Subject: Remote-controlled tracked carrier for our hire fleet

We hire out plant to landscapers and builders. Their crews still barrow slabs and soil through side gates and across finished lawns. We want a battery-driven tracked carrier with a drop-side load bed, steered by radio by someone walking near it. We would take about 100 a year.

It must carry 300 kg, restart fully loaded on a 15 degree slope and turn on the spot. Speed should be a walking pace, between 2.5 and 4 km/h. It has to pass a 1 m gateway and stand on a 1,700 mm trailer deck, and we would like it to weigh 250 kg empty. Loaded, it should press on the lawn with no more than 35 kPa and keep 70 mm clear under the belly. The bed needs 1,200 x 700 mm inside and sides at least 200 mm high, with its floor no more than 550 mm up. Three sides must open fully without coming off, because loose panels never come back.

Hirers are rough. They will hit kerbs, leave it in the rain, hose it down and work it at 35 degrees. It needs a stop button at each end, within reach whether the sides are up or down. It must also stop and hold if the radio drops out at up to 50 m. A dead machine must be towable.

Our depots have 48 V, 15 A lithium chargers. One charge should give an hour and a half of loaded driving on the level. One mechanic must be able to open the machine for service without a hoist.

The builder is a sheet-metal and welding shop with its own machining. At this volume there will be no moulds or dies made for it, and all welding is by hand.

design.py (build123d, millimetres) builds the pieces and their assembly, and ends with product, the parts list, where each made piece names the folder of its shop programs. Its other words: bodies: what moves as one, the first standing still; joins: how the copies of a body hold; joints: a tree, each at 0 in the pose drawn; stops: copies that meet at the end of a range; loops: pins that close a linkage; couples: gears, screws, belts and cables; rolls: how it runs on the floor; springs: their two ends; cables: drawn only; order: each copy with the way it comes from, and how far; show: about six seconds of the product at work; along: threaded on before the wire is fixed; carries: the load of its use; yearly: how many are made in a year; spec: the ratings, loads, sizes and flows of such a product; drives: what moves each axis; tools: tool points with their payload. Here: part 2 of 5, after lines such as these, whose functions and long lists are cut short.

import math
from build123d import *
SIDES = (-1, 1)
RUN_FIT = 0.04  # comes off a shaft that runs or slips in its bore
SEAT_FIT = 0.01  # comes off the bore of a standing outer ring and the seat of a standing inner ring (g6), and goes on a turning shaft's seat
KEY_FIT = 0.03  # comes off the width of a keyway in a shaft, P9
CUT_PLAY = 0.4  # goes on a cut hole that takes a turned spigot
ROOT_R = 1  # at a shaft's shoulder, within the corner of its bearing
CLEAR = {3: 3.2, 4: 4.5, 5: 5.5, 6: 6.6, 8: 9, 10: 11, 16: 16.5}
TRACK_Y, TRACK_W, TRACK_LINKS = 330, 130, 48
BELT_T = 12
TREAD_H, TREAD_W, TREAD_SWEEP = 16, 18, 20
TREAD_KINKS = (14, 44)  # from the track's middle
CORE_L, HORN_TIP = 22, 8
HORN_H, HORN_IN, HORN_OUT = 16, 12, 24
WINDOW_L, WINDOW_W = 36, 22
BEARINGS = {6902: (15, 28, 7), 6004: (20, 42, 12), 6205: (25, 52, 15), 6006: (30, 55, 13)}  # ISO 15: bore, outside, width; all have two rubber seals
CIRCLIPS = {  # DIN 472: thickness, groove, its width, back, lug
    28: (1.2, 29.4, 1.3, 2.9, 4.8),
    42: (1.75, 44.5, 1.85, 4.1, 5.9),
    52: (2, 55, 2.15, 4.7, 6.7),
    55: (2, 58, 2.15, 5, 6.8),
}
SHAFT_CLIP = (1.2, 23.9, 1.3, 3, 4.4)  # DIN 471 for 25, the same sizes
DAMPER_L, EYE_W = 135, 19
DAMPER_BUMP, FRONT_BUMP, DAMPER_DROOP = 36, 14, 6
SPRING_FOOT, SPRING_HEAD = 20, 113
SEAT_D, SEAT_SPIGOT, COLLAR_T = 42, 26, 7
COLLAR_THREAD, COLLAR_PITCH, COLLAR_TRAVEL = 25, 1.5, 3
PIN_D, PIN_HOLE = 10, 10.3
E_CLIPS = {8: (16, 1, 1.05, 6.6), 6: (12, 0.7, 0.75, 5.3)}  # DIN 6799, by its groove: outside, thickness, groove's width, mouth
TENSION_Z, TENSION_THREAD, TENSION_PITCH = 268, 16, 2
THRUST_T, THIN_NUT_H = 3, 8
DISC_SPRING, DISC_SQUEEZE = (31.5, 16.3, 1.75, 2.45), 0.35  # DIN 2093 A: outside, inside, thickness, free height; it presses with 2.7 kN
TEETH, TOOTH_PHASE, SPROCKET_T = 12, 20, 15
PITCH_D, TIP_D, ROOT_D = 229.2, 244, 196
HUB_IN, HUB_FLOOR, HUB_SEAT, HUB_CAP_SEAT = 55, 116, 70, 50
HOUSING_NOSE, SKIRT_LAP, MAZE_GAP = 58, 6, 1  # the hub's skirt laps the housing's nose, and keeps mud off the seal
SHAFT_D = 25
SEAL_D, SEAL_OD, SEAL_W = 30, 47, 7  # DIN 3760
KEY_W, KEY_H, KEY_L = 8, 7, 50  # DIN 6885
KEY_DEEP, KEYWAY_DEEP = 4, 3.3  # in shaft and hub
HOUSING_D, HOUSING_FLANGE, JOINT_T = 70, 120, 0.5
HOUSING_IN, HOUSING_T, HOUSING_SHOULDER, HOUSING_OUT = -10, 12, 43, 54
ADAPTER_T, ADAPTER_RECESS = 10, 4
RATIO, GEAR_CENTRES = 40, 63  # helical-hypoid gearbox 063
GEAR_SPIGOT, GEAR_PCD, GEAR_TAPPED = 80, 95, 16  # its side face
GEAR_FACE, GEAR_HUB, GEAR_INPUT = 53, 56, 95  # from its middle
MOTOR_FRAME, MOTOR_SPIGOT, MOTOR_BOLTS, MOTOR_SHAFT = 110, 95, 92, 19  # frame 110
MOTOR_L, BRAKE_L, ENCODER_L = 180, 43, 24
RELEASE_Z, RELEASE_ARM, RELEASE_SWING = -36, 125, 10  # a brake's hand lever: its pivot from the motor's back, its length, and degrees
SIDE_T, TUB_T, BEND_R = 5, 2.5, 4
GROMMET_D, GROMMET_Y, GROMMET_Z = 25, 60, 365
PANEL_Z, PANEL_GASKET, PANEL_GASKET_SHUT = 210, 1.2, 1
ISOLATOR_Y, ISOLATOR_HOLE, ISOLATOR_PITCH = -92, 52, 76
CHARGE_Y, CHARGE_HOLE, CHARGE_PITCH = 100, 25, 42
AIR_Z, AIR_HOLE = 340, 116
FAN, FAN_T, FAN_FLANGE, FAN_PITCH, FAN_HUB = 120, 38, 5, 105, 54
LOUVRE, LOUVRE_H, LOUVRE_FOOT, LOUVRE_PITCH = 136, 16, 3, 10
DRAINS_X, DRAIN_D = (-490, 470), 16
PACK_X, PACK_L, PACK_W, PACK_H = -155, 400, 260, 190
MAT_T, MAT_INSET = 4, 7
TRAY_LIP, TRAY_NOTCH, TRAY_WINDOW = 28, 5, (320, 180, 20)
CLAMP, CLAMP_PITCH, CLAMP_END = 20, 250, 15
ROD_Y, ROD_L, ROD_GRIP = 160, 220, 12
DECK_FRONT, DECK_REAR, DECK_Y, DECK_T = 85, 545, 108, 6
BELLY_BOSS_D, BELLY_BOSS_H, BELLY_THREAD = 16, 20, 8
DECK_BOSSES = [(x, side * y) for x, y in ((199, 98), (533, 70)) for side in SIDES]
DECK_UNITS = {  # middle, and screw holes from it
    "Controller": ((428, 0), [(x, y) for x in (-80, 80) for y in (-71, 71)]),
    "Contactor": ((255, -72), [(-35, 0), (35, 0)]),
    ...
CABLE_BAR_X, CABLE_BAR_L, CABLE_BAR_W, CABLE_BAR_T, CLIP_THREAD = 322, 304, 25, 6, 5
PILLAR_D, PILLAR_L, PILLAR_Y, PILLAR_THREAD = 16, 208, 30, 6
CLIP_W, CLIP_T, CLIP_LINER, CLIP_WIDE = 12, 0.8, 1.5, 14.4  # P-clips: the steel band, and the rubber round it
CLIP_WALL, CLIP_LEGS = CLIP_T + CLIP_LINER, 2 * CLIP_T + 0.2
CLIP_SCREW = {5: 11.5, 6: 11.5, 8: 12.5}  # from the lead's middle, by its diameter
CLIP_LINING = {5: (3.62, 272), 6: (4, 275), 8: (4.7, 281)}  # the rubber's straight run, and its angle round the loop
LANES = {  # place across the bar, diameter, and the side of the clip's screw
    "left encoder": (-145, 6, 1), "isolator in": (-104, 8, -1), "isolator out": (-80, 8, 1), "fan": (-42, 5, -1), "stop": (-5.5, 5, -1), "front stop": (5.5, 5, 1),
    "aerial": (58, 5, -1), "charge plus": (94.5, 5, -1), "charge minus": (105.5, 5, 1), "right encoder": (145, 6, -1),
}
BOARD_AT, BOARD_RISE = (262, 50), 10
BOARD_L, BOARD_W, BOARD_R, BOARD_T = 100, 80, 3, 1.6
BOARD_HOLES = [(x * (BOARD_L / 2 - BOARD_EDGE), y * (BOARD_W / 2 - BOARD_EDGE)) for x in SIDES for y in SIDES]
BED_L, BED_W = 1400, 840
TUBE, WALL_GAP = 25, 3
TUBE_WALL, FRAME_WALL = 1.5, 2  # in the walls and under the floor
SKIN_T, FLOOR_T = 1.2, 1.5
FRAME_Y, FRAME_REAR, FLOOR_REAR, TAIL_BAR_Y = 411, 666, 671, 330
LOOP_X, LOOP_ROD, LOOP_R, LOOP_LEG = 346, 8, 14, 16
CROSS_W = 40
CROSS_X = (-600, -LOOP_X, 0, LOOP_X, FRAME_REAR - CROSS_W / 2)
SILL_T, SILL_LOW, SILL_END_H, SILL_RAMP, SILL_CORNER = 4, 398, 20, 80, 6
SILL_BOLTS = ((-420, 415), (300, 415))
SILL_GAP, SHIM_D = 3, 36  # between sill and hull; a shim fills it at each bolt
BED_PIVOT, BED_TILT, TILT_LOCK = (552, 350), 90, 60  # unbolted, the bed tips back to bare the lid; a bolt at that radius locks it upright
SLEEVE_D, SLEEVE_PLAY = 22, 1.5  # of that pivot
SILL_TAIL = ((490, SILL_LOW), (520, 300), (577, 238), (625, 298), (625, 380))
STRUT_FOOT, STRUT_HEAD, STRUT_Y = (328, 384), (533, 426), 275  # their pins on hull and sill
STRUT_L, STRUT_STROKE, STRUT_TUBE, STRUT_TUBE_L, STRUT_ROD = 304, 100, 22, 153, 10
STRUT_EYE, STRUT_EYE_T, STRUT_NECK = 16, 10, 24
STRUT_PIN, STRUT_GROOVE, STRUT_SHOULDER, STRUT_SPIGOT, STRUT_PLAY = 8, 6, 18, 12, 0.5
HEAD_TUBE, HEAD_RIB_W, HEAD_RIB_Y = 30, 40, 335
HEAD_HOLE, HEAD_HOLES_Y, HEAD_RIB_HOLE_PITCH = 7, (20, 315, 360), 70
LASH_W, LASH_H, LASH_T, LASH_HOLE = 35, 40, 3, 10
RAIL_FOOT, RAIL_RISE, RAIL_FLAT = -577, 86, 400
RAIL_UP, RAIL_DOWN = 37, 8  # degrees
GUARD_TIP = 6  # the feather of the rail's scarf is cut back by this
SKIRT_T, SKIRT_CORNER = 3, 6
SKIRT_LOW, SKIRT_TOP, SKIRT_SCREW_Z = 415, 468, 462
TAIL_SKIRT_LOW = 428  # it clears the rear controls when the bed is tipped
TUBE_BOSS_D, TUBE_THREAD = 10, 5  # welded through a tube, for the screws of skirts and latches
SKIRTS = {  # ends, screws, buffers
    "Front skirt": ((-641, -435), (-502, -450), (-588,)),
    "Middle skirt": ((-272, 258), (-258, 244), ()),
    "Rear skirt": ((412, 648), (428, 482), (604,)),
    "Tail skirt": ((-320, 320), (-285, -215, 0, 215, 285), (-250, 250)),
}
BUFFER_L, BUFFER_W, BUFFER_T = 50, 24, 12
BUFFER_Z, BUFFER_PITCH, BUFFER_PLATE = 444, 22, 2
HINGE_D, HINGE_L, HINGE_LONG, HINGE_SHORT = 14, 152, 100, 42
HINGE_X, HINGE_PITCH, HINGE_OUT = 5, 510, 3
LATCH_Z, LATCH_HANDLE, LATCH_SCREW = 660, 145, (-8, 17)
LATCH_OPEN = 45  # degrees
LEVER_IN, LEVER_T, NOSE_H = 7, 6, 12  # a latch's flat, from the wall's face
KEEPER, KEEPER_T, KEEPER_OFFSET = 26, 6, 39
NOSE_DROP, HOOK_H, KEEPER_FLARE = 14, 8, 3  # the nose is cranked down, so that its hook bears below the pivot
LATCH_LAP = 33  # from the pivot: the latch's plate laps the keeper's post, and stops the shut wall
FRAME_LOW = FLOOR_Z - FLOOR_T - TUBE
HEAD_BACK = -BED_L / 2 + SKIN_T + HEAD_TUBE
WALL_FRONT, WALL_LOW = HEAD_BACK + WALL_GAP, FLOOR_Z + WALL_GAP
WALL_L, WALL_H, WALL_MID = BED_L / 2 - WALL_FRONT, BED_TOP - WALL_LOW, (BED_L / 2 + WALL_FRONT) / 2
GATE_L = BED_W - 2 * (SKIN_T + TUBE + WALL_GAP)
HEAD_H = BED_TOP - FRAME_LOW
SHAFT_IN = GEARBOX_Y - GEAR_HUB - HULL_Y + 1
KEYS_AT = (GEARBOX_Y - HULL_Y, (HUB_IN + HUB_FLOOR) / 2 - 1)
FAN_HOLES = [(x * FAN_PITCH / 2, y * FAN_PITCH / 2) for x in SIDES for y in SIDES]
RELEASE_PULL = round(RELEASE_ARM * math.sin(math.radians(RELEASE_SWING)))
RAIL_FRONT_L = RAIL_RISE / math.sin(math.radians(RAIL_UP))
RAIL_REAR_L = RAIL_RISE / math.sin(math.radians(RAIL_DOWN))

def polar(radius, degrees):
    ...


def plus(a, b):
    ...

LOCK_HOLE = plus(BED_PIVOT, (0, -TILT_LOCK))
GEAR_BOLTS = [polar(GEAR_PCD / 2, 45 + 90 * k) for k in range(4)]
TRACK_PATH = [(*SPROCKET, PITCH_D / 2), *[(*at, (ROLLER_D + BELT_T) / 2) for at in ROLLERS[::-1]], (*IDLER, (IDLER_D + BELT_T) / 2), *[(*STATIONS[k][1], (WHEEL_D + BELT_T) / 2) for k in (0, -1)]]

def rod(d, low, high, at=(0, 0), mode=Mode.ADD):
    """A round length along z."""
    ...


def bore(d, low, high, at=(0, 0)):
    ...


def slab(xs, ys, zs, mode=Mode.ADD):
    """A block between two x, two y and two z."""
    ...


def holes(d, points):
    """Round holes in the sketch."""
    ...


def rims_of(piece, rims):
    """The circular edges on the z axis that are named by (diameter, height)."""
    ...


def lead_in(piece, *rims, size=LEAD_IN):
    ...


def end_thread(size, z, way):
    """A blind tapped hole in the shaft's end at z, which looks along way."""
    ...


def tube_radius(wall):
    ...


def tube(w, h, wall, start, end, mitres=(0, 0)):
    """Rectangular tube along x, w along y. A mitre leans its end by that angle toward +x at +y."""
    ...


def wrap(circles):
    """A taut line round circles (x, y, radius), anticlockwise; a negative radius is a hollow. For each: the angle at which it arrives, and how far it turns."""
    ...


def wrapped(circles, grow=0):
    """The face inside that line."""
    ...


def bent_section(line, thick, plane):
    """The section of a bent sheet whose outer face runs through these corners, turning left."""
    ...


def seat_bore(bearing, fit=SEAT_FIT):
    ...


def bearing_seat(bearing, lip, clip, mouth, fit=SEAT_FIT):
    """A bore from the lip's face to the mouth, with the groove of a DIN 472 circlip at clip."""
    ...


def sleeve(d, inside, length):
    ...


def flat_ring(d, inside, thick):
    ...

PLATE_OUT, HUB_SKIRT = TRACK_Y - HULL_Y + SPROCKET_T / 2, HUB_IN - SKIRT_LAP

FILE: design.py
def make_drive_shaft():
    """Its bearing alone locates it; it slides on its key in the gearbox, so that neither is preloaded"""
    _, groove, slot, *_ = SHAFT_CLIP
    seat, end, slip = HOUSING_SHOULDER - BEARINGS[6205][2], HUB_FLOOR - 1, SHAFT_D - RUN_FIT
    with BuildPart() as shaft:
        rod(slip, SHAFT_IN, seat - slot)
        rod(groove, seat - slot, seat)
        rod(SHAFT_D + SEAT_FIT, seat, HOUSING_SHOULDER)
        rod(SEAL_D, HOUSING_SHOULDER, HUB_IN)
        rod(slip, HUB_IN, end)
        lead_in(shaft, (slip, SHAFT_IN), (slip, end), (SEAL_D, HUB_IN))
        end_thread(10, end, 1)
        with BuildSketch(Plane.YZ.offset(SHAFT_D / 2 - KEY_DEEP)):  # DIN 6885 keyways
            with Locations(*[(0, z) for z in KEYS_AT]):
                SlotOverall(KEY_L, KEY_W - KEY_FIT, rotation=90)
        extrude(amount=KEY_H, mode=Mode.SUBTRACT)
    return shaft.part


def make_bearing_housing():
    spigot = HOUSING_D - RUN_FIT
    with BuildPart() as housing:
        rod(spigot, HOUSING_IN, JOINT_T)
        rod(HOUSING_FLANGE, JOINT_T, HOUSING_T)
        rod(HOUSING_D, HOUSING_T, HUB_SKIRT - MAZE_GAP)
        rod(HOUSING_NOSE, HOUSING_T, HOUSING_OUT)
        bore(SEAL_OD, HOUSING_SHOULDER, HOUSING_OUT)
        bearing_seat(6205, HOUSING_SHOULDER, HOUSING_SHOULDER - BEARINGS[6205][2], HOUSING_IN)
        lead_in(housing, (spigot, HOUSING_IN), (HOUSING_FLANGE, HOUSING_T), (HOUSING_NOSE, HOUSING_OUT), (SEAL_OD, HOUSING_OUT), (seat_bore(6205), HOUSING_IN))
        for at in GEAR_BOLTS:
            bore(CLEAR[8], JOINT_T, HOUSING_T, at)
    return housing.part


def make_housing_gasket():
    with BuildPart() as gasket:
        with BuildSketch():
            Circle(HOUSING_FLANGE / 2)
            holes(HOUSING_D + CUT_PLAY, [(0, 0)])
            holes(CLEAR[8], GEAR_BOLTS)
        extrude(amount=JOINT_T)
    return gasket.part


def make_gearbox_adapter():
    """Centres the gearbox's spigot on the bearing housing's"""
    with BuildPart() as adapter:
        rod(HOUSING_FLANGE, 0, ADAPTER_T)
        bore(HOUSING_D, 0, ADAPTER_T)
        bore(GEAR_SPIGOT, 0, ADAPTER_RECESS)
        lead_in(adapter, (GEAR_SPIGOT, 0), (HOUSING_D, ADAPTER_T), size=0.5)
        for at in GEAR_BOLTS:
            bore(CLEAR[8], 0, ADAPTER_T, at)
    return adapter.part


# ---------------------------------------------------------------- carriers of the electrics

TRAY_L, TRAY_W = (size + 2 * (BEND_R + TUB_T) for size in (PACK_L, PACK_W))


def make_battery_tray():
    with BuildPart() as tray:
        for plane, span, lip in ((Plane.XZ, TRAY_L, PACK_W), (Plane.YZ, TRAY_W, PACK_L)):
            line = ((-span / 2, TRAY_LIP), (-span / 2, 0), (span / 2, 0), (span / 2, TRAY_LIP))
            extrude(bent_section(line, TUB_T, plane), amount=lip / 2 - TRAY_NOTCH, both=True)
        with BuildSketch():
            RectangleRounded(*TRAY_WINDOW)
        extrude(amount=TUB_T, mode=Mode.SUBTRACT)
    return tray.part


def make_battery_mat():
    with BuildPart() as mat:
        with BuildSketch():
            RectangleRounded(PACK_L - 2 * MAT_INSET, PACK_W - 2 * MAT_INSET, 10)
            RectangleRounded(*TRAY_WINDOW, mode=Mode.SUBTRACT)
        extrude(amount=MAT_T)
    return mat.part


def make_clamp_bar():
    with BuildPart() as bar:
        tube(CLAMP, CLAMP, FRAME_WALL, -ROD_Y - CLAMP_END, ROD_Y + CLAMP_END)
        for side in SIDES:
            bore(CLEAR[8], -CLAMP, CLAMP, (side * ROD_Y, 0))
    return bar.part


def make_belly_boss():
    """For the deck's screws and the battery's rods"""
    with BuildPart() as stud:
        rod(BELLY_BOSS_D, 0, BELLY_BOSS_H)
        bore(BELLY_THREAD, 0, BELLY_BOSS_H)
        lead_in(stud, (BELLY_BOSS_D, BELLY_BOSS_H), size=0.5)
    return stud.part


CLIP_HOLES = [(0, y + way * CLIP_SCREW[d]) for y, d, way in LANES.values()]


def make_cable_bar():
    with BuildPart() as bar:
        with BuildSketch():
            RectangleRounded(CABLE_BAR_W, CABLE_BAR_L, 4)
            holes(CLEAR[PILLAR_THREAD], [(0, side * PILLAR_Y) for side in SIDES])
            holes(CLIP_THREAD, CLIP_HOLES)
        extrude(amount=CABLE_BAR_T)
    return bar.part


def make_bar_pillar():
    with BuildPart() as pillar:
        rod(PILLAR_D, 0, PILLAR_L)
        lead_in(pillar, (PILLAR_D, 0), (PILLAR_D, PILLAR_L), size=0.5)
        end_thread(PILLAR_THREAD, 0, -1)
        end_thread(PILLAR_THREAD, PILLAR_L, 1)
    return pillar.part


def deck_threads():
    """Size and places of the tapped holes in the deck."""
    return {4: [plus(at, hole) for at, screws in DECK_UNITS.values() for hole in screws], 3: [plus(BOARD_AT, hole) for hole in BOARD_HOLES]}


def make_equipment_deck():
    """Aluminium, as the controller's heat sink"""
    with BuildPart() as deck:
        with BuildSketch():
            with Locations((DECK_FRONT, 0)):
                RectangleRounded(DECK_REAR - DECK_FRONT, 2 * DECK_Y, 6, align=(Align.MIN, Align.CENTER))
            holes(CLEAR[BELLY_THREAD], DECK_BOSSES)
            holes(CLEAR[PILLAR_THREAD], [(CABLE_BAR_X, side * PILLAR_Y) for side in SIDES])
            for size, points in deck_threads().items():
                holes(size, points)
        extrude(amount=DECK_T)
    return deck.part


def make_stop_board():
    """Stop circuit, brake and contactor drivers, and the link from receiver to controller"""
    with BuildPart() as board:
        with BuildSketch():
            RectangleRounded(BOARD_L, BOARD_W, BOARD_R)
            holes(CLEAR[3], BOARD_HOLES)
        extrude(amount=BOARD_T)
    return board.part


# ---------------------------------------------------------------- bed


def make_floor():
    tongue = FRAME_REAR + TUBE
    half = [(HEAD_BACK, FRAME_Y), (FLOOR_REAR, FRAME_Y), (FLOOR_REAR, TAIL_BAR_Y), (tongue, TAIL_BAR_Y)]
    with BuildPart() as floor:
        with BuildSketch():
            Polygon(*[(x, -y) for x, y in half], *half[::-1], align=None)
        extrude(amount=FLOOR_T)
    return floor.part


def skirt_screws(*skirts):
    return [x for skirt in skirts for x in SKIRTS[skirt][1]]


SIDE_SKIRTS = ("Front skirt", "Middle skirt", "Rear skirt")
SKIRT_BOSS_Y = SKIRT_SCREW_Z - FRAME_LOW - TUBE / 2


def make_tube_boss():
    """Flush with both faces of its tube, its blind thread outward"""
    with BuildPart() as stud:
        rod(TUBE_BOSS_D - RUN_FIT, -TUBE, 0)
        lead_in(stud, (TUBE_BOSS_D - RUN_FIT, -TUBE), size=0.5)
        end_thread(TUBE_THREAD, 0, 1)
    return stud.part


def make_bed_rail():
    """Drilled through, so that it serves either side."""
    with BuildPart() as rail:
        tube(TUBE, TUBE, FRAME_WALL, HEAD_BACK, FRAME_REAR)
        for x in skirt_screws(*SIDE_SKIRTS):
            bore(TUBE_BOSS_D, -TUBE, TUBE, (x, SKIRT_BOSS_Y))
    return rail.part


def make_tail_bar():
    with BuildPart() as bar:
        tube(TUBE, TUBE, FRAME_WALL, -TAIL_BAR_Y, TAIL_BAR_Y)
        for x in skirt_screws("Tail skirt"):
            bore(TUBE_BOSS_D, -TUBE, TUBE, (x, SKIRT_BOSS_Y))
    return bar.part


def make_cross_member():
    with BuildPart() as member:
        tube(CROSS_W, TUBE, FRAME_WALL, TUBE - FRAME_Y, FRAME_Y - TUBE)
    return member.part


def make_sill():
    """Hangs clear of the hull's side, and is bolted to it over shims."""
    front = CROSS_X[0] - CROSS_W / 2
    with BuildPart() as sill:
        with BuildSketch() as outline:
            Polygon((front, FRAME_LOW), (front, FRAME_LOW - SILL_END_H), (front + SILL_RAMP, SILL_LOW), *SILL_TAIL, (FRAME_REAR, FRAME_LOW - SILL_END_H), (FRAME_REAR, FRAME_LOW), align=None)
            fillet(outline.vertices().filter_by(lambda v: v.Y < FRAME_LOW - 1), SILL_CORNER)
            holes(CLEAR[10], [*SILL_BOLTS, LOCK_HOLE])
            holes(SLEEVE_D + CUT_PLAY, [BED_PIVOT])
            holes(STRUT_SPIGOT + CUT_PLAY, [STRUT_HEAD])
        extrude(amount=SILL_T)
    return sill.part


def make_bed_sleeve():
    """The pivot's bolt clamps it to the hull, and the sill turns on it; the two end washers keep the sills off the hull"""
    return sleeve(SLEEVE_D, CLEAR[10], SILL_GAP + SILL_T + SLEEVE_PLAY)


def make_sill_shim():
    """Pushed up between sill and hull once the bed is down; it is cut 2 and 4 thick as well, to suit"""
    return flat_ring(SHIM_D, CLEAR[10], SILL_GAP)


def make_rope_loop():
    with BuildPart() as loop:
        with BuildLine(Plane.XZ):
            Line((-LOOP_R, 0), (-LOOP_R, -LOOP_LEG))
            CenterArc((0, -LOOP_LEG), LOOP_R, 180, 180)
            Line((LOOP_R, -LOOP_LEG), (LOOP_R, 0))
        with BuildSketch():
            with Locations((-LOOP_R, 0)):
                Circle(LOOP_ROD / 2)
        sweep()
    return loop.part


def skirt(name, low=SKIRT_LOW):
    (start, end), screws, _ = SKIRTS[name]
    with BuildPart() as plate:
        with BuildSketch() as outline:
            with Locations((start, low)):
                Rectangle(end - start, SKIRT_TOP - low, align=(Align.MIN, Align.MIN))
            fillet(outline.vertices().group_by(Axis.Y)[0], SKIRT_CORNER)
            holes(CLEAR[5], [(x, SKIRT_SCREW_Z) for x in screws] + buffer_holes(name))
        extrude(amount=SKIRT_T)
    return plate.part


def buffer_holes(name):
    return [(x + side * BUFFER_PITCH / 2, BUFFER_Z) for x in SKIRTS[name][2] for side in SIDES]


def make_front_skirt():
    return skirt("Front skirt")


def make_middle_skirt():
    return skirt("Middle skirt")


def make_rear_skirt():
    return skirt("Rear skirt")


def make_tail_skirt():
    return skirt("Tail skirt", TAIL_SKIRT_LOW)


def frame_member(outside, size=TUBE):
    """One side of a mitred frame; +y is the frame's outside."""
    tube(size, size, TUBE_WALL, (size - outside) / 2, (outside - size) / 2, (-45, 45))


def make_wall_rail():
    with BuildPart() as rail:
        frame_member(WALL_L)
    return rail.part


def make_gate_rail():
    with BuildPart() as rail:
        frame_member(GATE_L)
    return rail.part


def make_wall_post():
    with BuildPart() as post:
        frame_member(WALL_H)
    return post.part


LATCH_HOLES = [LATCH_Z + side * LATCH_SCREW[1] - WALL_LOW - WALL_H / 2 for side in SIDES]  # above a wall's middle


def make_latch_post():
    with BuildPart() as post:
        frame_member(WALL_H)
        for x in LATCH_HOLES:
            bore(TUBE_BOSS_D, -TUBE, TUBE, (x, 0))
    return post.part


def make_wall_rib():
    with BuildPart() as rib:
        tube(TUBE, TUBE, TUBE_WALL, TUBE - WALL_H / 2, WALL_H / 2 - TUBE)
    return rib.part


def skin(length, high, latch_ends=()):
    with BuildPart() as sheet:
        with BuildSketch():
            Rectangle(length, high)
            for end in latch_ends:
                holes(CLEAR[5], [(end * (length - TUBE) / 2, y) for y in LATCH_HOLES])
        extrude(amount=SKIN_T)
    return sheet.part


def make_wall_skin():
    return skin(WALL_L, WALL_H, (-1,))


def make_gate_skin():
    return skin(GATE_L, WALL_H, SIDES)


def make_head_skin():
    return skin(BED_W, HEAD_H)


def make_head_rail():
    with BuildPart() as rail:
        frame_member(BED_W, HEAD_TUBE)
        for y in HEAD_HOLES_Y:
            for side in SIDES:
                bore(HEAD_HOLE, 0, HEAD_TUBE, (side * y, 0))
    return rail.part


def make_head_post():
    with BuildPart() as post:
        tube(HEAD_TUBE, HEAD_TUBE, TUBE_WALL, 0, HEAD_H - HEAD_TUBE / 2, (0, 45))
    return post.part


def make_head_beam():
    with BuildPart() as beam:
        tube(HEAD_TUBE, HEAD_TUBE, TUBE_WALL, HEAD_TUBE - BED_W / 2, BED_W / 2 - HEAD_TUBE)
    return beam.part


def make_head_rib():
    with BuildPart() as rib:
        tube(HEAD_RIB_W, HEAD_TUBE, TUBE_WALL, HEAD_TUBE - HEAD_H / 2, HEAD_H / 2 - HEAD_TUBE)
        with BuildSketch(Plane.XZ):
            with GridLocations(HEAD_RIB_HOLE_PITCH, 0, 3, 1):
                Circle(HEAD_HOLE / 2)
        extrude(amount=HEAD_RIB_W, both=True, mode=Mode.SUBTRACT)
    return rib.part


def guard_length(length, lean_start, lean_end):
    """A length of the guard rail, measured along its top."""
    back = [TUBE / 2 * math.tan(math.radians(lean)) for lean in (lean_start, lean_end)]
    return -back[0], length - back[1], (lean_start, lean_end)


GUARD_FRONT = guard_length(RAIL_FRONT_L, RAIL_UP - 90, RAIL_UP / 2)
GUARD_TOP = guard_length(RAIL_FLAT, -RAIL_UP / 2, RAIL_DOWN / 2)
GUARD_REAR = guard_length(RAIL_REAR_L, -RAIL_DOWN / 2, 0)


def make_guard_front():
    with BuildPart() as guard:
        tube(TUBE, TUBE, TUBE_WALL, *GUARD_FRONT)
    return guard.part


def make_guard_top():
    with BuildPart() as guard:
        tube(TUBE, TUBE, TUBE_WALL, *GUARD_TOP)
    return guard.part


def make_guard_rear():
    """Its tail is scarfed to lie on the wall's top."""
    with BuildPart() as guard:
        tube(TUBE, TUBE, TUBE_WALL, GUARD_REAR[0], RAIL_REAR_L - GUARD_TIP, GUARD_REAR[2])
        split(bisect_by=Plane((RAIL_REAR_L, TUBE / 2, 0), z_dir=polar(1, 90 + RAIL_DOWN)), keep=Keep.TOP)
    return guard.part


def make_lashing_eye():
    with BuildPart() as eye:
        with BuildSketch() as outline:
            Rectangle(LASH_W, LASH_H)
            fillet(outline.vertices().group_by(Axis.Y)[0], 5)
            holes(LASH_HOLE, [(0, 0)])
        extrude(amount=LASH_T)
    return eye.part


def make_latch_keeper():
    """Stands out along x from its post; the latch's nose rises through the slot's flared mouth, which draws the wall home, and lies between its straight flanks."""
    half, edge = (LEVER_T + 1) / 2, NOSE_H / 2
    flank = [(half + KEEPER_FLARE, -NOSE_H), (half, -edge), (half, edge)]
    with BuildPart() as keeper:
        with BuildSketch() as outline:
            with Locations((0, -NOSE_H)):
                Rectangle(KEEPER, KEEPER, align=(Align.MIN, Align.MIN))
            fillet(outline.vertices().group_by(Axis.X)[-1], 6)
            with Locations((LEVER_IN + LEVER_T / 2, 0)):
                Polygon(*flank, *[(-x, y) for x, y in flank[::-1]], align=None, mode=Mode.SUBTRACT)
        extrude(amount=KEEPER_T)
    return keeper.part


# ---------------------------------------------------------------- bought units


def track_place(distance):
    """The frame at that distance along the pitch line from the sprocket's first wrap: x along it, y inward."""
    turns = wrap(TRACK_PATH)
    for k, (circle, (come, turn)) in enumerate(zip(TRACK_PATH, turns)):
        arc, then = math.radians(turn) * circle[2], TRACK_PATH[(k + 1) % len(TRACK_PATH)]
        span = math.sqrt(math.dist(circle[:2], then[:2]) ** 2 - (circle[2] - then[2]) ** 2)
        if distance <= arc + span + 1e-6:
            angle = come + math.degrees(min(distance, arc) / circle[2])
            return Location(plus(plus(circle[:2], polar(circle[2], angle)), polar(max(distance - arc, 0), angle + 90)), angle + 90)
        distance -= arc + span


def make_track():
    """Rubber on steel cords, with a horned steel core between each two sprocket windows."""
    length = wrapped(TRACK_PATH).outer_wire().length
    pitch = length / TRACK_LINKS
    first = math.radians((TOOTH_PHASE - wrap(TRACK_PATH)[0][0]) % (360 / TEETH)) * PITCH_D / 2
    windows, cores = ([track_place((first + (k + shift) * pitch) % length) for k in range(TRACK_LINKS)] for shift in (0, 0.5))
    with BuildPart() as tread:
        with BuildSketch(Plane.XZ.offset(-BELT_T / 3)):
            middle = [(0, TREAD_KINKS[0]), (-TREAD_SWEEP, TREAD_KINKS[1]), (-TREAD_SWEEP, TRACK_W / 2)]
            line = [(x, -y) for x, y in middle[::-1]] + middle
            Polygon(*[(x + TREAD_W / 2, y) for x, y in line], *[(x - TREAD_W / 2, y) for x, y in line[::-1]], align=None)
        extrude(amount=BELT_T + TREAD_H)
    with BuildPart() as core:
        with BuildSketch():
            half = [(CORE_L / 2, 0), (CORE_L / 2, BELT_T / 2), (HORN_TIP / 2, BELT_T / 2 + HORN_H)]
            Polygon(*half, *[(-x, y) for x, y in half[::-1]], align=None)
        extrude(amount=HORN_OUT, both=True)
        slab((-pitch, pitch), ((PITCH_D - ROOT_D) / 2, pitch), (-HORN_IN, HORN_IN), Mode.SUBTRACT)
    with BuildPart() as crown:
        extrude(wrapped(TRACK_PATH, BELT_T / 2 + TREAD_H), amount=TRACK_W / 2, both=True)
        chamfer([e for face in crown.faces().filter_by(Axis.Z) for e in face.edges()], TREAD_H - 3)
    with BuildPart() as track:
        with Locations(*cores):
            add(tread.part)
        add(crown.part, mode=Mode.INTERSECT)
        with BuildSketch():
            add(wrapped(TRACK_PATH, BELT_T / 2))
            add(wrapped(TRACK_PATH, -BELT_T / 2), mode=Mode.SUBTRACT)
        extrude(amount=TRACK_W / 2, both=True)
        with Locations(*cores):
            add(core.part)
        with Locations(*windows):
            Box(WINDOW_L, 2 * BELT_T, WINDOW_W, mode=Mode.SUBTRACT)
    return track.part


def damper_eye(z):
    with Locations(Location((0, 0, z), (90, 0, 0))):
        Cylinder(10, 12)
        Cylinder(6.5, EYE_W)
        Cylinder(PIN_D / 2, EYE_W, mode=Mode.SUBTRACT)


def damper_mouth(bump):
    return SPRING_FOOT + 4 + bump


def make_damper_body(bump):
    mouth = damper_mouth(bump)
    with BuildPart() as body:
        rod(COLLAR_THREAD, mouth, SPRING_HEAD + COLLAR_T + 1)
        rod(22, SPRING_HEAD, DAMPER_L - 13)
        rod(11, DAMPER_L - 13, DAMPER_L - 8)
        damper_eye(DAMPER_L)
        bore(18, mouth + 8, DAMPER_L - 17)
        bore(8.1, mouth, mouth + 8)
    return body.part


def make_damper_rod(bump):
    head = damper_mouth(bump) + 8 + DAMPER_DROOP
    with BuildPart() as piston:
        rod(11, 8, SPRING_FOOT - 4)
        damper_eye(0)
        rod(SEAT_D, SPRING_FOOT - 4, SPRING_FOOT)
        rod(SEAT_SPIGOT, SPRING_FOOT, SPRING_FOOT + 4)
        rod(8, SPRING_FOOT, head)
        rod(17.9, head, head + 6)
    return piston.part


def strut_eye():
    """At the origin, its pin along y and its neck along z."""
    slab((-0.4 * STRUT_EYE, 0.4 * STRUT_EYE), (-STRUT_EYE_T / 2, STRUT_EYE_T / 2), (0, STRUT_NECK))
    with Locations(UPWARD):
        Cylinder(STRUT_EYE / 2, STRUT_EYE_T)
        Cylinder(STRUT_PIN / 2 + 0.05, STRUT_EYE_T, mode=Mode.SUBTRACT)


def make_strut_tube():
    with BuildPart() as cylinder:
        rod(STRUT_TUBE, STRUT_NECK, STRUT_NECK + STRUT_TUBE_L)
        fillet(cylinder.edges().filter_by(GeomType.CIRCLE), 2)
        bore(STRUT_ROD + 0.2, STRUT_NECK + 6, STRUT_NECK + STRUT_TUBE_L)
        strut_eye()
    return cylinder.part


def make_strut_rod():
    with BuildPart() as plunger:
        rod(STRUT_ROD, STRUT_NECK, STRUT_L - STRUT_STROKE - STRUT_NECK - 8)
        strut_eye()
    return plunger.part


INPUT_AXIS = Location((0, GEAR_CENTRES, 0), (0, -90, 0))  # its z runs toward the motor
MOTOR_HOLES = [(x * MOTOR_BOLTS / 2, y * MOTOR_BOLTS / 2) for x in SIDES for y in SIDES]


def make_gearbox_case():
    with BuildPart() as case:
        slab((-72, 72), (-72, 102), (-48, 48))
        fillet(case.edges().filter_by(Axis.Z), 8)
        with Locations(*[(0, 102, z) for z in range(-30, 31, 12)], *[(0, -72, z) for z in range(-30, 31, 12)]):
            Box(150, 12, 7, mode=Mode.SUBTRACT)  # cooling ribs
        rod(110, -GEAR_FACE, GEAR_FACE)
        rod(GEAR_SPIGOT - RUN_FIT, -GEAR_HUB, GEAR_HUB)
        with Locations(INPUT_AXIS):
            rod(64, -78, GEAR_INPUT - 14)
            slab((-MOTOR_FRAME / 2, MOTOR_FRAME / 2), (-MOTOR_FRAME / 2, MOTOR_FRAME / 2), (GEAR_INPUT - 14, GEAR_INPUT))
            bore(MOTOR_SPIGOT, GEAR_INPUT - 4, GEAR_INPUT)
            bore(25.1, -62.1, 0)
            bore(36, -45, 50)
            bore(32.1, 50, GEAR_INPUT)
            bore(38, 69.9, 78.1)
            for at in MOTOR_HOLES:
                bore(8, GEAR_INPUT - 14, GEAR_INPUT, at)
        bore(112, -24.1, 24.1)
        bore(45.1, -GEAR_HUB, GEAR_HUB)
        for at in GEAR_BOLTS:
            for side in SIDES:
                bore(8, side * (GEAR_FACE - GEAR_TAPPED), side * GEAR_FACE, at)
    return case.part


def make_gearbox_wheel():
    with BuildPart() as wheel:
        rod(45, -GEAR_HUB, GEAR_HUB)
        rod(60, -24, 24)
        rod(100, -15, 15)
        bore(SHAFT_D, -GEAR_HUB, GEAR_HUB)
        slab((0, SHAFT_D / 2 + KEYWAY_DEEP), (-KEY_W / 2, KEY_W / 2), (-GEAR_HUB, GEAR_HUB), Mode.SUBTRACT)
    return wheel.part


def make_gearbox_pinion():
    """z = 0 is the motor's face."""
    with BuildPart() as pinion:
        rod(25, 45, GEAR_INPUT + 62)
        rod(32, 5, 45)
        rod(37, 17, 25)
        bore(MOTOR_SHAFT, 5, 42)
        slab((0, MOTOR_SHAFT / 2 + 2.8), (-3, 3), (5, 42), Mode.SUBTRACT)
    return pinion.part


MOTOR_SOCKET_Z, MOTOR_SOCKET_Y, MOTOR_SOCKET_MOUTH = -140, 83, -105  # its angled socket looks toward the gearbox
POWER_SPIGOT, POWER_GRIP, POWER_PLUG_D, POWER_PLUG_L = 34, 18, 46, 95  # M40 power connector, size 1.5
BRAKE_D, BRAKE_SOCKET, BRAKE_SOCKET_TOP = 103, (28, 11), 67
UPWARD = Location((0, 0, 0), (-90, 0, 0))  # its z is the piece's y


def socket(d, at, floor, top, deep=8):
    """A panel socket for a plug whose spigot is d across."""
    rod(d + 6, floor, top, at)
    bore(d, top - deep, top, at)


def make_motor_case():
    half = MOTOR_FRAME / 2
    with BuildPart() as case:
        slab((-half, half), (-half, half), (-MOTOR_L, 0))
        chamfer(case.edges().filter_by(Axis.Z), 3)
        for x, y in MOTOR_HOLES:
            slab((x * 0.8, x * 1.3), (y * 0.8, y * 1.3), (-MOTOR_L, -12), Mode.SUBTRACT)
            bore(CLEAR[8], -12, 0, (x, y))
        with Locations((0, 0, -65)):
            with PolarLocations(half, 4):
                with GridLocations(0, 10, 1, 7):
                    Box(6, 5, 100, mode=Mode.SUBTRACT)  # cooling ribs
        rod(MOTOR_SPIGOT - RUN_FIT, 0, 3)
        with Locations(UPWARD):
            rod(POWER_SPIGOT, half, MOTOR_SOCKET_Y, (0, -MOTOR_SOCKET_Z))
        socket(POWER_SPIGOT, (0, MOTOR_SOCKET_Y), MOTOR_SOCKET_Z - 20, MOTOR_SOCKET_MOUTH, POWER_GRIP + 1)
        bore(98, 12 - MOTOR_L, -12)
        bore(25.1, -MOTOR_L, 3)
    return case.part


def make_motor_stator():
    with BuildPart() as stator:
        rod(98, -140, -40)
        rod(88, -158, -22)
        bore(58, -158, -22)
    return stator.part


def make_motor_rotor():
    with BuildPart() as rotor:
        rod(56, -140, -40)
        rod(30, 12.1 - MOTOR_L, -12.1)
        rod(25, -MOTOR_L, 3)
        rod(MOTOR_SHAFT, -MOTOR_L - BRAKE_L, 0)
        rod(MOTOR_SHAFT - RUN_FIT, 0, 40)
        rod(8, -MOTOR_L - BRAKE_L - 12, 0)
        with BuildSketch(Plane.YZ.offset(MOTOR_SHAFT / 2 - 3.5)):
            with Locations((0, 23)):
                SlotOverall(28, 6 - KEY_FIT, rotation=90)
        extrude(amount=6, mode=Mode.SUBTRACT)
    return rotor.part


YOKE_IN, YOKE_OUT, YOKE_W, YOKE_STUD = 54, 57, 12, 6
YOKE_AXIS = Location((0, 0, RELEASE_Z), (0, 90, 0))
LEVER_SWITCH = (28, 48)  # its plunger: the yoke holds the contact shut only while the lever is at rest


def make_brake_body():
    x, y = LEVER_SWITCH
    with BuildPart() as brake:
        rod(BRAKE_D, -BRAKE_L, 0)
        with Locations(UPWARD):
            socket(10, BRAKE_SOCKET, 35, BRAKE_SOCKET_TOP)
        with Locations(YOKE_AXIS):
            rod(YOKE_STUD, -YOKE_OUT, YOKE_OUT)
            rod(YOKE_W - 2, 0.2 - YOKE_IN, YOKE_IN - 0.2)
        slab((x - 6, x + 6), (y - 14, y + 5), (-BRAKE_L - 12, -BRAKE_L))
        rod(3, -BRAKE_L, RELEASE_Z - YOKE_W / 2, LEVER_SWITCH)
        bore(82, -7.4, 0)
        bore(32, -BRAKE_L, 0)
    return brake.part


def make_brake_lever():
    """The brake's hand release: its yoke draws the armature back, and the brake's springs return it"""
    with BuildPart() as lever:
        rod(2 * YOKE_OUT, RELEASE_Z - YOKE_W / 2, RELEASE_Z + YOKE_W / 2)
        bore(2 * YOKE_IN, -BRAKE_L, 0)
        slab((-YOKE_OUT, YOKE_OUT), (-YOKE_OUT, -YOKE_W / 2), (-BRAKE_L, 0), Mode.SUBTRACT)
        slab((-5, 5), (YOKE_IN + 1, RELEASE_ARM + 6), (RELEASE_Z - 4, RELEASE_Z + 4))
        with Locations(YOKE_AXIS):
            bore(YOKE_STUD + 0.1, -YOKE_OUT, YOKE_OUT)
        bore(3, -BRAKE_L, 0, (0, RELEASE_ARM))
    return lever.part


def make_brake_disc():
    with BuildPart() as lining:
        rod(78, -7.2, -0.2)
        rod(30, -20, -0.2)
        bore(MOTOR_SHAFT, -20, 0)
    return lining.part

def make_motor_encoder():
    with BuildPart() as encoder:
        rod(64, -ENCODER_L, 0)
        with Locations(UPWARD):
            socket(10, (0, 13), 26, 48)
        bore(24, -16, 0)
    return encoder.part


PLUG_H = 22


def make_plug(d, grip, across, length):
    """A round keyed plug, its shoulder at z = 0"""
    ring = round(0.64 * length)
    with BuildPart() as plug:
        rod(d, -grip, 0)
        rod(across, 0, ring)
        rod(round(0.7 * across), 0, length)
        lead_in(plug, (d, -grip), (across, ring), size=0.6)
    return plug.part


STUD_H = 14


def stud(at, z):
    """An M8 terminal stud with its cable lug and nut."""
    rod(17, z, z + 3, at)
    with BuildSketch(Plane.XY.offset(z + 3)) as nut:
        with Locations(at):
            RegularPolygon(6.5, 6, major_radius=False)
    extrude(nut.sketch, amount=6.5)
    rod(8, z, z + STUD_H, at)


FOOT_T = 3


def foot(unit, length, width):
    """The flange by which a unit is screwed to the deck."""
    with BuildSketch() as flange:
        RectangleRounded(length, width, 4)
        holes(4.5, DECK_UNITS[unit][1])
    extrude(flange.sketch, amount=FOOT_T)


PACK_POSTS = PACK_L / 2 - 30


def make_battery():
    with BuildPart() as pack:
        slab((-PACK_L / 2, PACK_L / 2), (-PACK_W / 2, PACK_W / 2), (0, PACK_H))
        fillet(pack.edges().filter_by(Axis.Z), 10)
        for side in SIDES:
            stud((PACK_POSTS, side * GROMMET_Y), PACK_H)
        socket(10, (PACK_POSTS, 0), PACK_H, PACK_H + 9)
    return pack.part


CONTROLLER_H = 50
CONTROLLER_PORTS = {"plus": (-75, -45), "minus": (-75, 45), "signal": (-75, 0), "left motor": (10, -42), "right motor": (10, 42), "left encoder": (55, -20), "right encoder": (55, 20)}


def make_controller():
    with BuildPart() as controller:
        foot("Controller", 190, 154)
        slab((-95, 95), (-65, 65), (0, CONTROLLER_H))
        with Locations(*[(x, 0, CONTROLLER_H) for x in (-55, -45, -35, -25, -15, 75, 85)]):
            Box(5, 130, 12, mode=Mode.SUBTRACT)
        for port, at in CONTROLLER_PORTS.items():
            if port in ("plus", "minus"):
                stud(at, CONTROLLER_H)
            elif "motor" in port:
                socket(POWER_SPIGOT, at, CONTROLLER_H, CONTROLLER_H + 9, POWER_GRIP + 1)
            else:
                socket(10, at, CONTROLLER_H, CONTROLLER_H + 9)
    return controller.part


CONTACTOR_H, CONTACTOR_STUDS, COIL_PORT = 58, 13, (0, 18)


def make_contactor():
    with BuildPart() as contactor:
        foot("Contactor", 82, 20)
        rod(56, 0, CONTACTOR_H)
        for side in SIDES:
            stud((side * CONTACTOR_STUDS, -4), CONTACTOR_H)
        socket(10, COIL_PORT, CONTACTOR_H, CONTACTOR_H + 9)
    return contactor.part


FUSE_H, FUSE_STUDS = 22, 25


def make_fuse():
    with BuildPart() as fuse:
        foot("Fuse", 98, 30)
        slab((-36, 36), (-15, 15), (0, FUSE_H))
        slab((-13, 13), (-11, 11), (0, FUSE_H + 10))
        for side in SIDES:
            stud((side * FUSE_STUDS, 0), FUSE_H)
    return fuse.part


BLADE_FUSE_H, BLADE_FUSE_TAGS = 28, 12


def make_blade_fuse():
    with BuildPart() as fuse:
        foot("Control fuse", 56, 16)
        slab((-17, 17), (-8, 8), (0, 20))
        slab((-6, 6), (-4, 4), (0, 32))
        for side in SIDES:
            slab((side * (BLADE_FUSE_TAGS - 1), side * (BLADE_FUSE_TAGS + 1)), (-4, 4), (0, BLADE_FUSE_H))
    return fuse.part


CONVERTER_H, CONVERTER_PORTS = 32, ((-24, -24), (24, 24), (24, -24))


def make_converter():
    with BuildPart() as converter:
        foot("Converter", 98, 24)
        slab((-37, 37), (-37, 37), (0, CONVERTER_H))
        with Locations(*[(x, 0, CONVERTER_H) for x in (-9, 0, 9)]):
            Box(5, 74, 12, mode=Mode.SUBTRACT)
        for at in CONVERTER_PORTS:
            socket(10, at, CONVERTER_H, CONVERTER_H + 9)
    return converter.part


TAG_X, TAG_H = 20, 24


def make_precharge_resistor():
    with BuildPart() as resistor:
        foot("Precharge resistor", 74, 18)
        slab((-25, 25), (-8, 8), (0, 16))
        for side in SIDES:
            rod(4, 0, TAG_H, (side * TAG_X, 0))
    return resistor.part


RECEIVER_H, COAX_PORTS = 15, ((-16, -8), (-16, 8))


def make_receiver():
    with BuildPart() as receiver:
        foot("Receiver", 74, 18)
        slab((-25, 25), (-15, 15), (0, RECEIVER_H))
        socket(10, (12, 0), RECEIVER_H, RECEIVER_H + 9)
        for at in COAX_PORTS:
            rod(6, 0, RECEIVER_H + 9, at)
    return receiver.part


def make_stop_body():
    with BuildPart() as body:
        rod(29.5, 0, 11)
        rod(22, -13, 0)
        bore(18.3, 5, 11)
    return body.part


def make_stop_head():
    with BuildPart() as head:
        rod(40, 20, 39)
        fillet(head.edges().group_by(Axis.Z)[-1], 9)
        rod(18, 10, 20)
    return head.part


def make_stop_nut():
    with BuildPart() as nut:
        rod(29, 0, 6)
        with PolarLocations(14.5, 12):
            Cylinder(1.4, 20, mode=Mode.SUBTRACT)
        bore(22, 0, 6)
    return nut.part


STOP_DEEP = 47


def make_stop_contacts():
    with BuildPart() as contacts:
        slab((-15, 15), (-15, 15), (-19, -13))
        with Locations((0, 0, (-19 - STOP_DEEP) / 2)):
            with GridLocations(10, 0, 2, 1):
                Box(9.7, 38, STOP_DEEP - 19)
    return contacts.part


PANEL_FLANGE_T, ISOLATOR_DEEP, ISOLATOR_STUDS, CHARGE_DEEP = 4, 30, 12, 26


ISOLATOR_FLANGE, CHARGE_FLANGE = (ISOLATOR_PITCH, 64), (CHARGE_PITCH, 36)


def panel_flange(pitch, high, thick):
    with BuildSketch() as flange:
        RectangleRounded(pitch + 16, high, 10)
        holes(CLEAR[5], [(side * pitch / 2, 0) for side in SIDES])
    extrude(flange.sketch, amount=thick)


def make_flange_gasket(flange, hole):
    with BuildPart() as gasket:
        panel_flange(*flange, PANEL_GASKET)
        bore(hole, 0, PANEL_GASKET)
    return gasket.part


def make_isolator_body():
    with BuildPart() as body:
        panel_flange(*ISOLATOR_FLANGE, PANEL_FLANGE_T)
        rod(ISOLATOR_HOLE - 1, -ISOLATOR_DEEP, 12)
        with Locations(Location((0, 0, 0), (180, 0, 0))):
            for side in SIDES:
                rod(17, ISOLATOR_DEEP, ISOLATOR_DEEP + 3, (side * ISOLATOR_STUDS, 0))
                rod(8, ISOLATOR_DEEP, ISOLATOR_DEEP + STUD_H, (side * ISOLATOR_STUDS, 0))
        bore(12.1, 0, 12)
        bore(20.2, -4.2, 0)
        slab((-12, 0), (0, 12), (-4.2, 0), Mode.SUBTRACT)
    return body.part


def make_isolator_knob():
    with BuildPart() as knob:
        rod(44, 12.1, 18)
        with BuildSketch(Plane.XY.offset(18)):
            SlotOverall(44, 12, rotation=90)
        extrude(amount=16)
        rod(12, -0.1, 12.1)
        rod(20, -4.1, -0.1)
    return knob.part


def make_charge_socket():
    with BuildPart() as inlet:
        panel_flange(*CHARGE_FLANGE, PANEL_FLANGE_T)
        rod(CHARGE_HOLE - 1, -CHARGE_DEEP, 0)
        rod(28, 0, 18)  # its dust cap
    return inlet.part


STUD_DEEP, AERIAL_OFF, AERIAL_L = 16, 35, 90


def make_aerial():
    """Its whip stands upright, a quarter wave and more off the steel"""
    with BuildPart() as aerial:
        rod(18, 0, 14)
        rod(10, -STUD_DEEP, AERIAL_OFF)
        with Locations(UPWARD):
            rod(12, -8, AERIAL_L, (0, -AERIAL_OFF))
        fillet(aerial.edges().group_by(Axis.Y)[-1], 4)
    return aerial.part


RELEASE_FLANGE, RELEASE_ROD = 8, 5
RELEASE_TAIL = STUD_DEEP + RELEASE_PULL + 4


def make_release_sleeve():
    with BuildPart() as guide:
        rod(18, 0, RELEASE_FLANGE)
        rod(10, -STUD_DEEP, 0)
        bore(RELEASE_ROD + 0.1, -STUD_DEEP, RELEASE_FLANGE)
    return guide.part


def make_release_handle():
    with BuildPart() as handle:
        with BuildSketch(Plane.XY.offset(RELEASE_FLANGE + 18)):
            SlotOverall(56, 12)
        extrude(amount=10)
        fillet(handle.edges().group_by(Axis.Z)[-1], 3)
        rod(12, RELEASE_FLANGE, RELEASE_FLANGE + 18)
        rod(RELEASE_ROD, -RELEASE_TAIL, RELEASE_FLANGE)
        rod(RELEASE_ROD + 2, -RELEASE_TAIL, -STUD_DEEP - RELEASE_PULL)
    return handle.part


def make_fan_frame():
    """It blows toward -z"""
    with BuildPart() as frame:
        with BuildSketch(Plane.XY, Plane.XY.offset(FAN_T - FAN_FLANGE)):
            RectangleRounded(FAN, FAN, 6)
            holes(CLEAR[4], FAN_HOLES)
        extrude(amount=FAN_FLANGE)
        rod(FAN - 0.4, 0, FAN_T)
        bore(AIR_HOLE, 0, FAN_T)
        rod(FAN_HUB, 0, FAN_FLANGE)
        with Locations((0, 0, FAN_FLANGE / 2)):
            with PolarLocations(0, 2, angular_range=180):
                Box(AIR_HOLE + 1, 4, FAN_FLANGE)
        rod(8, 0, FAN_T / 2)
    return frame.part


def make_fan_rotor():
    """Its blades are drawn flat"""
    low, high = FAN_FLANGE + 0.4, FAN_T - 0.5
    with BuildPart() as rotor:
        with PolarLocations(AIR_HOLE / 3, 5):
            with Locations(Location((0, 0, (low + high) / 2), (40, 0, 0))):
                Box(AIR_HOLE / 2, FAN_T, 1.5)
        rod(AIR_HOLE - 3, low, high, mode=Mode.INTERSECT)
        rod(FAN_HUB, low, high)
        bore(8.1, low, FAN_T / 2 + 0.2)
    return rotor.part


def make_louvre():
    """Its slats shed water outward, y being up; its filter mat and its moulded-on seal aren't drawn"""
    with BuildPart() as louvre:
        with Locations((0, 0, LOUVRE_H - 6)):
            with GridLocations(0, LOUVRE_PITCH, 1, 11):
                Box(LOUVRE, 14, 1.5, rotation=(-45, 0, 0))
        rod(AIR_HOLE + 2, 0, LOUVRE_H, mode=Mode.INTERSECT)
        with BuildSketch():
            RectangleRounded(LOUVRE, LOUVRE, 8)
            Circle(AIR_HOLE / 2, mode=Mode.SUBTRACT)
            holes(CLEAR[4], FAN_HOLES)
        extrude(amount=LOUVRE_H)
        for at in FAN_HOLES:
            bore(9, LOUVRE_FOOT, LOUVRE_H, at)
    return louvre.part


def make_drain_valve():
    """A rubber duckbill: its slit lets water out of the belly, and none in"""
    with BuildPart() as valve:
        rod(DRAIN_D + 4, TUB_T, TUB_T + 1)
        rod(DRAIN_D, 0, TUB_T)
        rod(DRAIN_D + 8, -2, 0)
        with BuildSketch(Plane.XY.offset(-2)):
            Circle(7)
        with BuildSketch(Plane.XY.offset(-12)):
            Ellipse(7, 1.5)
        loft()
        bore(8, -4, TUB_T + 1)
    return valve.part


def make_clip_band(d):
    """The lead runs along y, and the screw stands at +x"""
    loop, bend = d / 2 + CLIP_LINER + CLIP_T / 2, 1.5 + CLIP_T / 2
    middle, upper, end = d / 2 + CLIP_WALL, CLIP_LEGS - CLIP_T / 2, CLIP_SCREW[d] + CLIP_W / 2
    fall = math.degrees(math.asin((middle - upper - bend) / (loop + bend)))
    knee = polar(loop + bend, fall)[0]
    with BuildPart() as band:
        with BuildLine(Plane.XZ) as path:
            Line((end, CLIP_T / 2), (0, CLIP_T / 2))
            CenterArc((0, middle), loop, -90, -270 - fall)
            CenterArc((knee, upper + bend), bend, 180 - fall, 90 + fall)
            Line((knee, upper), (end, upper))
        with BuildSketch(Plane((end, 0, CLIP_T / 2), x_dir=(0, 1, 0), z_dir=(-1, 0, 0))):
            Rectangle(CLIP_W, CLIP_T)
        sweep(path=path.line)
        bore(5.3, -1, CLIP_LEGS + 1, (CLIP_SCREW[d], 0))
        fillet(band.edges().filter_by(Axis.Z).group_by(Axis.X)[-1], 0.4 * CLIP_W)
    return band.part


def make_clip_liner(d):
    """A channel that grips the band's edges"""
    run, arc = CLIP_LINING[d]
    with BuildPart() as liner:
        with BuildSketch(Plane.YZ) as channel:
            with Locations((0, (CLIP_WALL - 0.8) / 2)):
                Rectangle(CLIP_WIDE, CLIP_WALL + 0.8)
            with Locations((0, CLIP_T / 2)):
                Rectangle(CLIP_W + 0.1, CLIP_T + 0.1, mode=Mode.SUBTRACT)
            with Locations((0, -0.5)):
                Rectangle(CLIP_W - 4, 1.2, mode=Mode.SUBTRACT)
        extrude(amount=run)
        revolve(channel.sketch, axis=Axis((0, 0, d / 2 + CLIP_WALL), (0, 1, 0)), revolution_arc=arc)
        split(bisect_by=Plane.XY)
    return liner.part


def make_grommet():
    with BuildPart() as grommet:
        rod(GROMMET_D + 6, -2, 0)
        rod(GROMMET_D, 0, TUB_T)
        rod(GROMMET_D + 6, TUB_T, TUB_T + 2)
        bore(12, -2, TUB_T + 2)
    return grommet.part


KNUCKLE = (HINGE_LONG - HINGE_L / 2 + 0.3, HINGE_LONG + HINGE_SHORT - HINGE_L / 2 + 0.3)
LENGTHWISE = Location((0, 0, 0), (0, 90, 0))  # its z is the piece's x


def make_hinge_pin():
    """The wall's half: long barrel, leaf and headed pin, along x; y is up, z outward."""
    with BuildPart() as half:
        slab((5 - HINGE_L / 2, KNUCKLE[0] - 5), (HINGE_D / 2 - WALL_GAP, HINGE_D / 2), (-HINGE_OUT - 7, 0))
        with Locations(LENGTHWISE):
            rod(HINGE_D, -HINGE_L / 2, KNUCKLE[0] - 0.3)
            rod(9, 0, HINGE_L / 2)
            rod(HINGE_D - 1, KNUCKLE[1] + 0.3, HINGE_L / 2)
    return half.part


def make_hinge_knuckle():
    with BuildPart() as half:
        slab((KNUCKLE[0] + 2, KNUCKLE[1] - 2), (-HINGE_D / 2, -1), (FRAME_Y - BED_W / 2 - HINGE_OUT, 0))
        with Locations(LENGTHWISE):
            rod(HINGE_D, *KNUCKLE)
            bore(9.2, *KNUCKLE)
    return half.part


LATCH_BASE_T, LEVER_W = 3, 18


def make_latch_base(hand):
    """Plate, pivot rivet and the peg that stops the open lever. hand: 1 if the handle points along +x."""
    peg = Vector(20, LEVER_W / 2 + 3).rotate(Axis.Z, LATCH_OPEN)
    with BuildPart() as base:
        with BuildSketch():
            with Locations((hand * (31 - LATCH_LAP) / 2, 0)):
                RectangleRounded(31 + LATCH_LAP, 54, 6)
            holes(CLEAR[5], [(hand * LATCH_SCREW[0], side * LATCH_SCREW[1]) for side in SIDES])
        extrude(amount=LATCH_BASE_T)
        rod(20, 0, LEVER_IN)
        rod(10, 0, LEVER_IN + LEVER_T)
        rod(18, LEVER_IN + LEVER_T, LEVER_IN + LEVER_T + 4)
        rod(6, 0, LEVER_IN + LEVER_T, (hand * peg.X, peg.Y))
    return base.part


def make_latch_lever(hand):
    """The hooked nose rises behind the keeper. A pull on the hook acts below the pivot and shuts the lever; the pivot's friction is ten times the handle's weight."""
    hook, middle = -KEEPER_OFFSET - KEEPER_T / 2 - 1, LEVER_IN + LEVER_T / 2
    top, low = NOSE_H / 2 - NOSE_DROP, -NOSE_H / 2 - NOSE_DROP
    with BuildPart() as lever:
        with BuildSketch(Plane.XY.offset(LEVER_IN)):
            Polygon((42, -LEVER_W / 2), (42, LEVER_W / 2), (-12, LEVER_W / 2), (-28, top), (hook, top), (hook, top + HOOK_H - 2), (hook - 2, top + HOOK_H), (hook - 9, top + HOOK_H), (hook - 11, low),
                    (-24, low), (-13, -LEVER_W / 2), align=None)
            holes(10.1, [(0, 0)])
        extrude(amount=LEVER_T)
        with BuildLine():
            bow = ThreePointArc((34, 0, middle + 4), (90, 0, middle + 9), (LATCH_HANDLE - 7, 0, middle + 4))
        with BuildSketch(Plane(bow @ 0, z_dir=bow % 0)):
            Circle(7)
        sweep()
        with Locations(bow @ 0, bow @ 1):
            Sphere(7.4)
        if hand < 0:
            mirror(about=Plane.YZ, mode=Mode.REPLACE)
    return lever.part


def make_buffer(hole, low, high):
    """The steel plate that the screws clamp, or the rubber that is bonded to it."""
    with BuildPart() as layer:
        with BuildSketch(Plane.XY.offset(low)):
            RectangleRounded(BUFFER_L, BUFFER_W, 3)
            holes(hole, [(side * BUFFER_PITCH / 2, 0) for side in SIDES])
        extrude(amount=high - low)
    return layer.part


def make_tube_plug(w, h, wall):
    """Its ribs are drawn as a plain shank, as fitted"""
    with BuildPart() as plug:
        with BuildSketch():
            RectangleRounded(w, h, tube_radius(wall))
        extrude(amount=2)
        with BuildSketch():
            RectangleRounded(w - 2 * wall, h - 2 * wall, tube_radius(wall) - wall)
        extrude(amount=-12)
    return plug.part


# ---------------------------------------------------------------- standard parts

HEXAGON = {4: (7, 2.8, 3.2), 5: (8, 3.5, 4.7), 6: (10, 4, 5.2), 8: (13, 5.3, 6.8), 10: (16, 6.4, 8.4), 16: (24, 10, 14.8)}  # across flats, head, nut
BLIND_NUT_H, BLIND_NUT_DEPTH = 18, 15
SOCKET_HEAD = {4: (7, 3), 5: (8.5, 4), 8: (13, 6)}
DOME_HEAD = {3: (5.6, 2.4), 5: (9.5, 2.75), 6: (10.5, 3.3), 8: (14, 4.4)}
LOCK_RING = {4: 1.8, 5: 1.5, 8: 2.4}


def hexagon(flats, low, high):
    with BuildSketch(Plane.XY.offset(low)) as outline:
        RegularPolygon(flats / 2, 6, major_radius=False)
    extrude(outline.sketch, amount=high - low)


def make_hex_bolt(d, length):
    with BuildPart() as bolt:
        hexagon(HEXAGON[d][0], 0, HEXAGON[d][1])
        rod(d, -length, 0)
    return bolt.part


def make_flange_bolt():
    with BuildPart() as bolt:
        hexagon(HEXAGON[8][0], 0, 8.1)
        rod(18, 0, 1.6)
        rod(8, -40, 0)
    return bolt.part


def make_cap_screw(d, length):
    head, key = SOCKET_HEAD[d]
    with BuildPart() as screw:
        rod(head, 0, d)
        rod(d, -length, 0)
        with BuildSketch(Plane.XY.offset(d)):
            RegularPolygon(key / 2, 6, major_radius=False)
        extrude(amount=-d / 2, mode=Mode.SUBTRACT)
    return screw.part


def make_dome_screw(d, length):
    head, high = DOME_HEAD[d]
    with BuildPart() as screw:
        rod(head, 0, high)
        fillet(screw.edges().group_by(Axis.Z)[-1], 0.7 * high)
        rod(d, -length, 0)
        with BuildSketch(Plane.XY.offset(high)):
            RegularPolygon(0.3 * d, 6, major_radius=False)
        extrude(amount=-high / 2, mode=Mode.SUBTRACT)
    return screw.part


def make_nut(d, locking=False):
    flats, _, high = HEXAGON[d]
    with BuildPart() as nut:
        hexagon(flats, 0, high)
        if locking:
            rod(0.94 * flats, high, high + LOCK_RING[d])
        bore(d, 0, 2 * high)
    return nut.part


def make_thin_nut():
    with BuildPart() as nut:
        hexagon(HEXAGON[TENSION_THREAD][0], 0, THIN_NUT_H)
        bore(TENSION_THREAD, 0, THIN_NUT_H)
    return nut.part


def make_disc_spring():
    """Drawn squeezed, with flats where its edges bear"""
    outside, inside, thick, free = DISC_SPRING
    high = free - DISC_SQUEEZE
    with BuildPart() as disc_spring:
        with BuildSketch(Plane.XZ):
            Polygon((outside / 2, 0), (outside / 2, thick), (inside / 2 + 4.5, high), (inside / 2, high), (inside / 2, high - thick), (outside / 2 - 1.5, 0), align=None)
        revolve(axis=Axis.Z)
    return disc_spring.part


def make_blind_nut():
    """A weld nut with a closed end, so that no water gets into the hull along its bolt."""
    with BuildPart() as nut:
        hexagon(HEXAGON[10][0], 0, BLIND_NUT_H)
        bore(10, 0, BLIND_NUT_DEPTH)
    return nut.part


def make_ring(inside, outside, thick):
    with BuildPart() as ring:
        rod(outside, 0, thick)
        bore(inside, 0, thick)
    return ring.part


def make_inner_ring(bearing):
    d, outside, wide = BEARINGS[bearing]
    with BuildPart() as ring:
        rod(d + 0.32 * (outside - d), 0, wide)
        bore(d, 0, wide)
        fillet(rims_of(ring, [(d, 0), (d, wide)]), ROOT_R if d > 20 else 0.3)
    return ring.part


def make_outer_ring(bearing):
    """Balls and seals are drawn as part of it"""
    d, outside, wide = BEARINGS[bearing]
    return make_ring(d + 0.32 * (outside - d) + 0.4, outside, wide)


def make_circlip(d):
    thick, groove, _, back, lug = CIRCLIPS[d]
    with BuildPart() as clip:
        with BuildSketch():
            Circle(groove / 2)
            holes(groove - 1.6 * back, [(0, -0.2 * back)])
            with Locations((0, (lug - groove) / 2 + 1)):
                Rectangle(15, lug - 2)
            with Locations((0, -groove / 2)):
                Rectangle(6.6, 3 * lug, mode=Mode.SUBTRACT)
        extrude(amount=thick)
    return clip.part


def make_shaft_circlip():
    thick, groove, _, back, lug = SHAFT_CLIP
    with BuildPart() as clip:
        with BuildSketch():
            with Locations((0, 0.2 * back)):
                Circle(groove / 2 + 0.8 * back)
            with Locations((0, -groove / 2)):
                Rectangle(12.2, 2 * lug - 2)
                Rectangle(4.2, 3 * lug, mode=Mode.SUBTRACT)
            holes(groove, [(0, 0)])
        extrude(amount=thick)
    return clip.part


def make_e_clip(groove):
    outside, thick, _, mouth = E_CLIPS[groove]
    with BuildPart() as clip:
        with BuildSketch():
            Circle(outside / 2)
            holes(groove, [(0, 0)])
            Rectangle(outside, mouth, align=(Align.MIN, Align.CENTER), mode=Mode.SUBTRACT)
        extrude(amount=thick)
    return clip.part


def make_key(width, high, length):
    with BuildPart() as key:
        with BuildSketch():
            SlotOverall(length, width)
        extrude(amount=high)
    return key.part


def make_shaft_seal():
    """Main lip toward +z, second lip at its back. Its rubber coat is sold 0.3 oversize and its lips undersize; all are drawn as fitted"""
    r, out = SEAL_D / 2, SEAL_OD / 2
    with BuildPart() as seal:
        with BuildSketch(Plane.XZ):
            Polygon((r + 1.5, 0), (out - 0.6, 0), (out, 0.7), (out, SEAL_W - 0.7), (out - 0.6, SEAL_W), (out - 2.2, SEAL_W), (out - 2.2, 2), (r + 2.6, 2), (r + 2.6, SEAL_W - 0.4), (r + 1.6, SEAL_W - 0.4), (r, 5), (r + 1.4, 2),
                    (r, 0.7), (r, 0.3), align=None)
        revolve(axis=Axis.Z)
    return seal.part


def make_threaded_rod():
    with BuildPart() as studding:
        rod(8, -ROD_L, 0)
    return studding.part


def make_standoff():
    with BuildPart() as standoff:
        hexagon(5.5, 0, BOARD_RISE)
        rod(3, -6, 0)
        bore(3, BOARD_RISE - 7, BOARD_RISE)
    return standoff.part


# ---------------------------------------------------------------- where each copy stands, and how it gets there

PLACES, BODIES = {}, {"hull": []}
JOINS, JOINTS, STOPS, LOOPS, COUPLES, SPRINGS, DRIVES, CABLES, ORDER = ([] for _ in range(9))
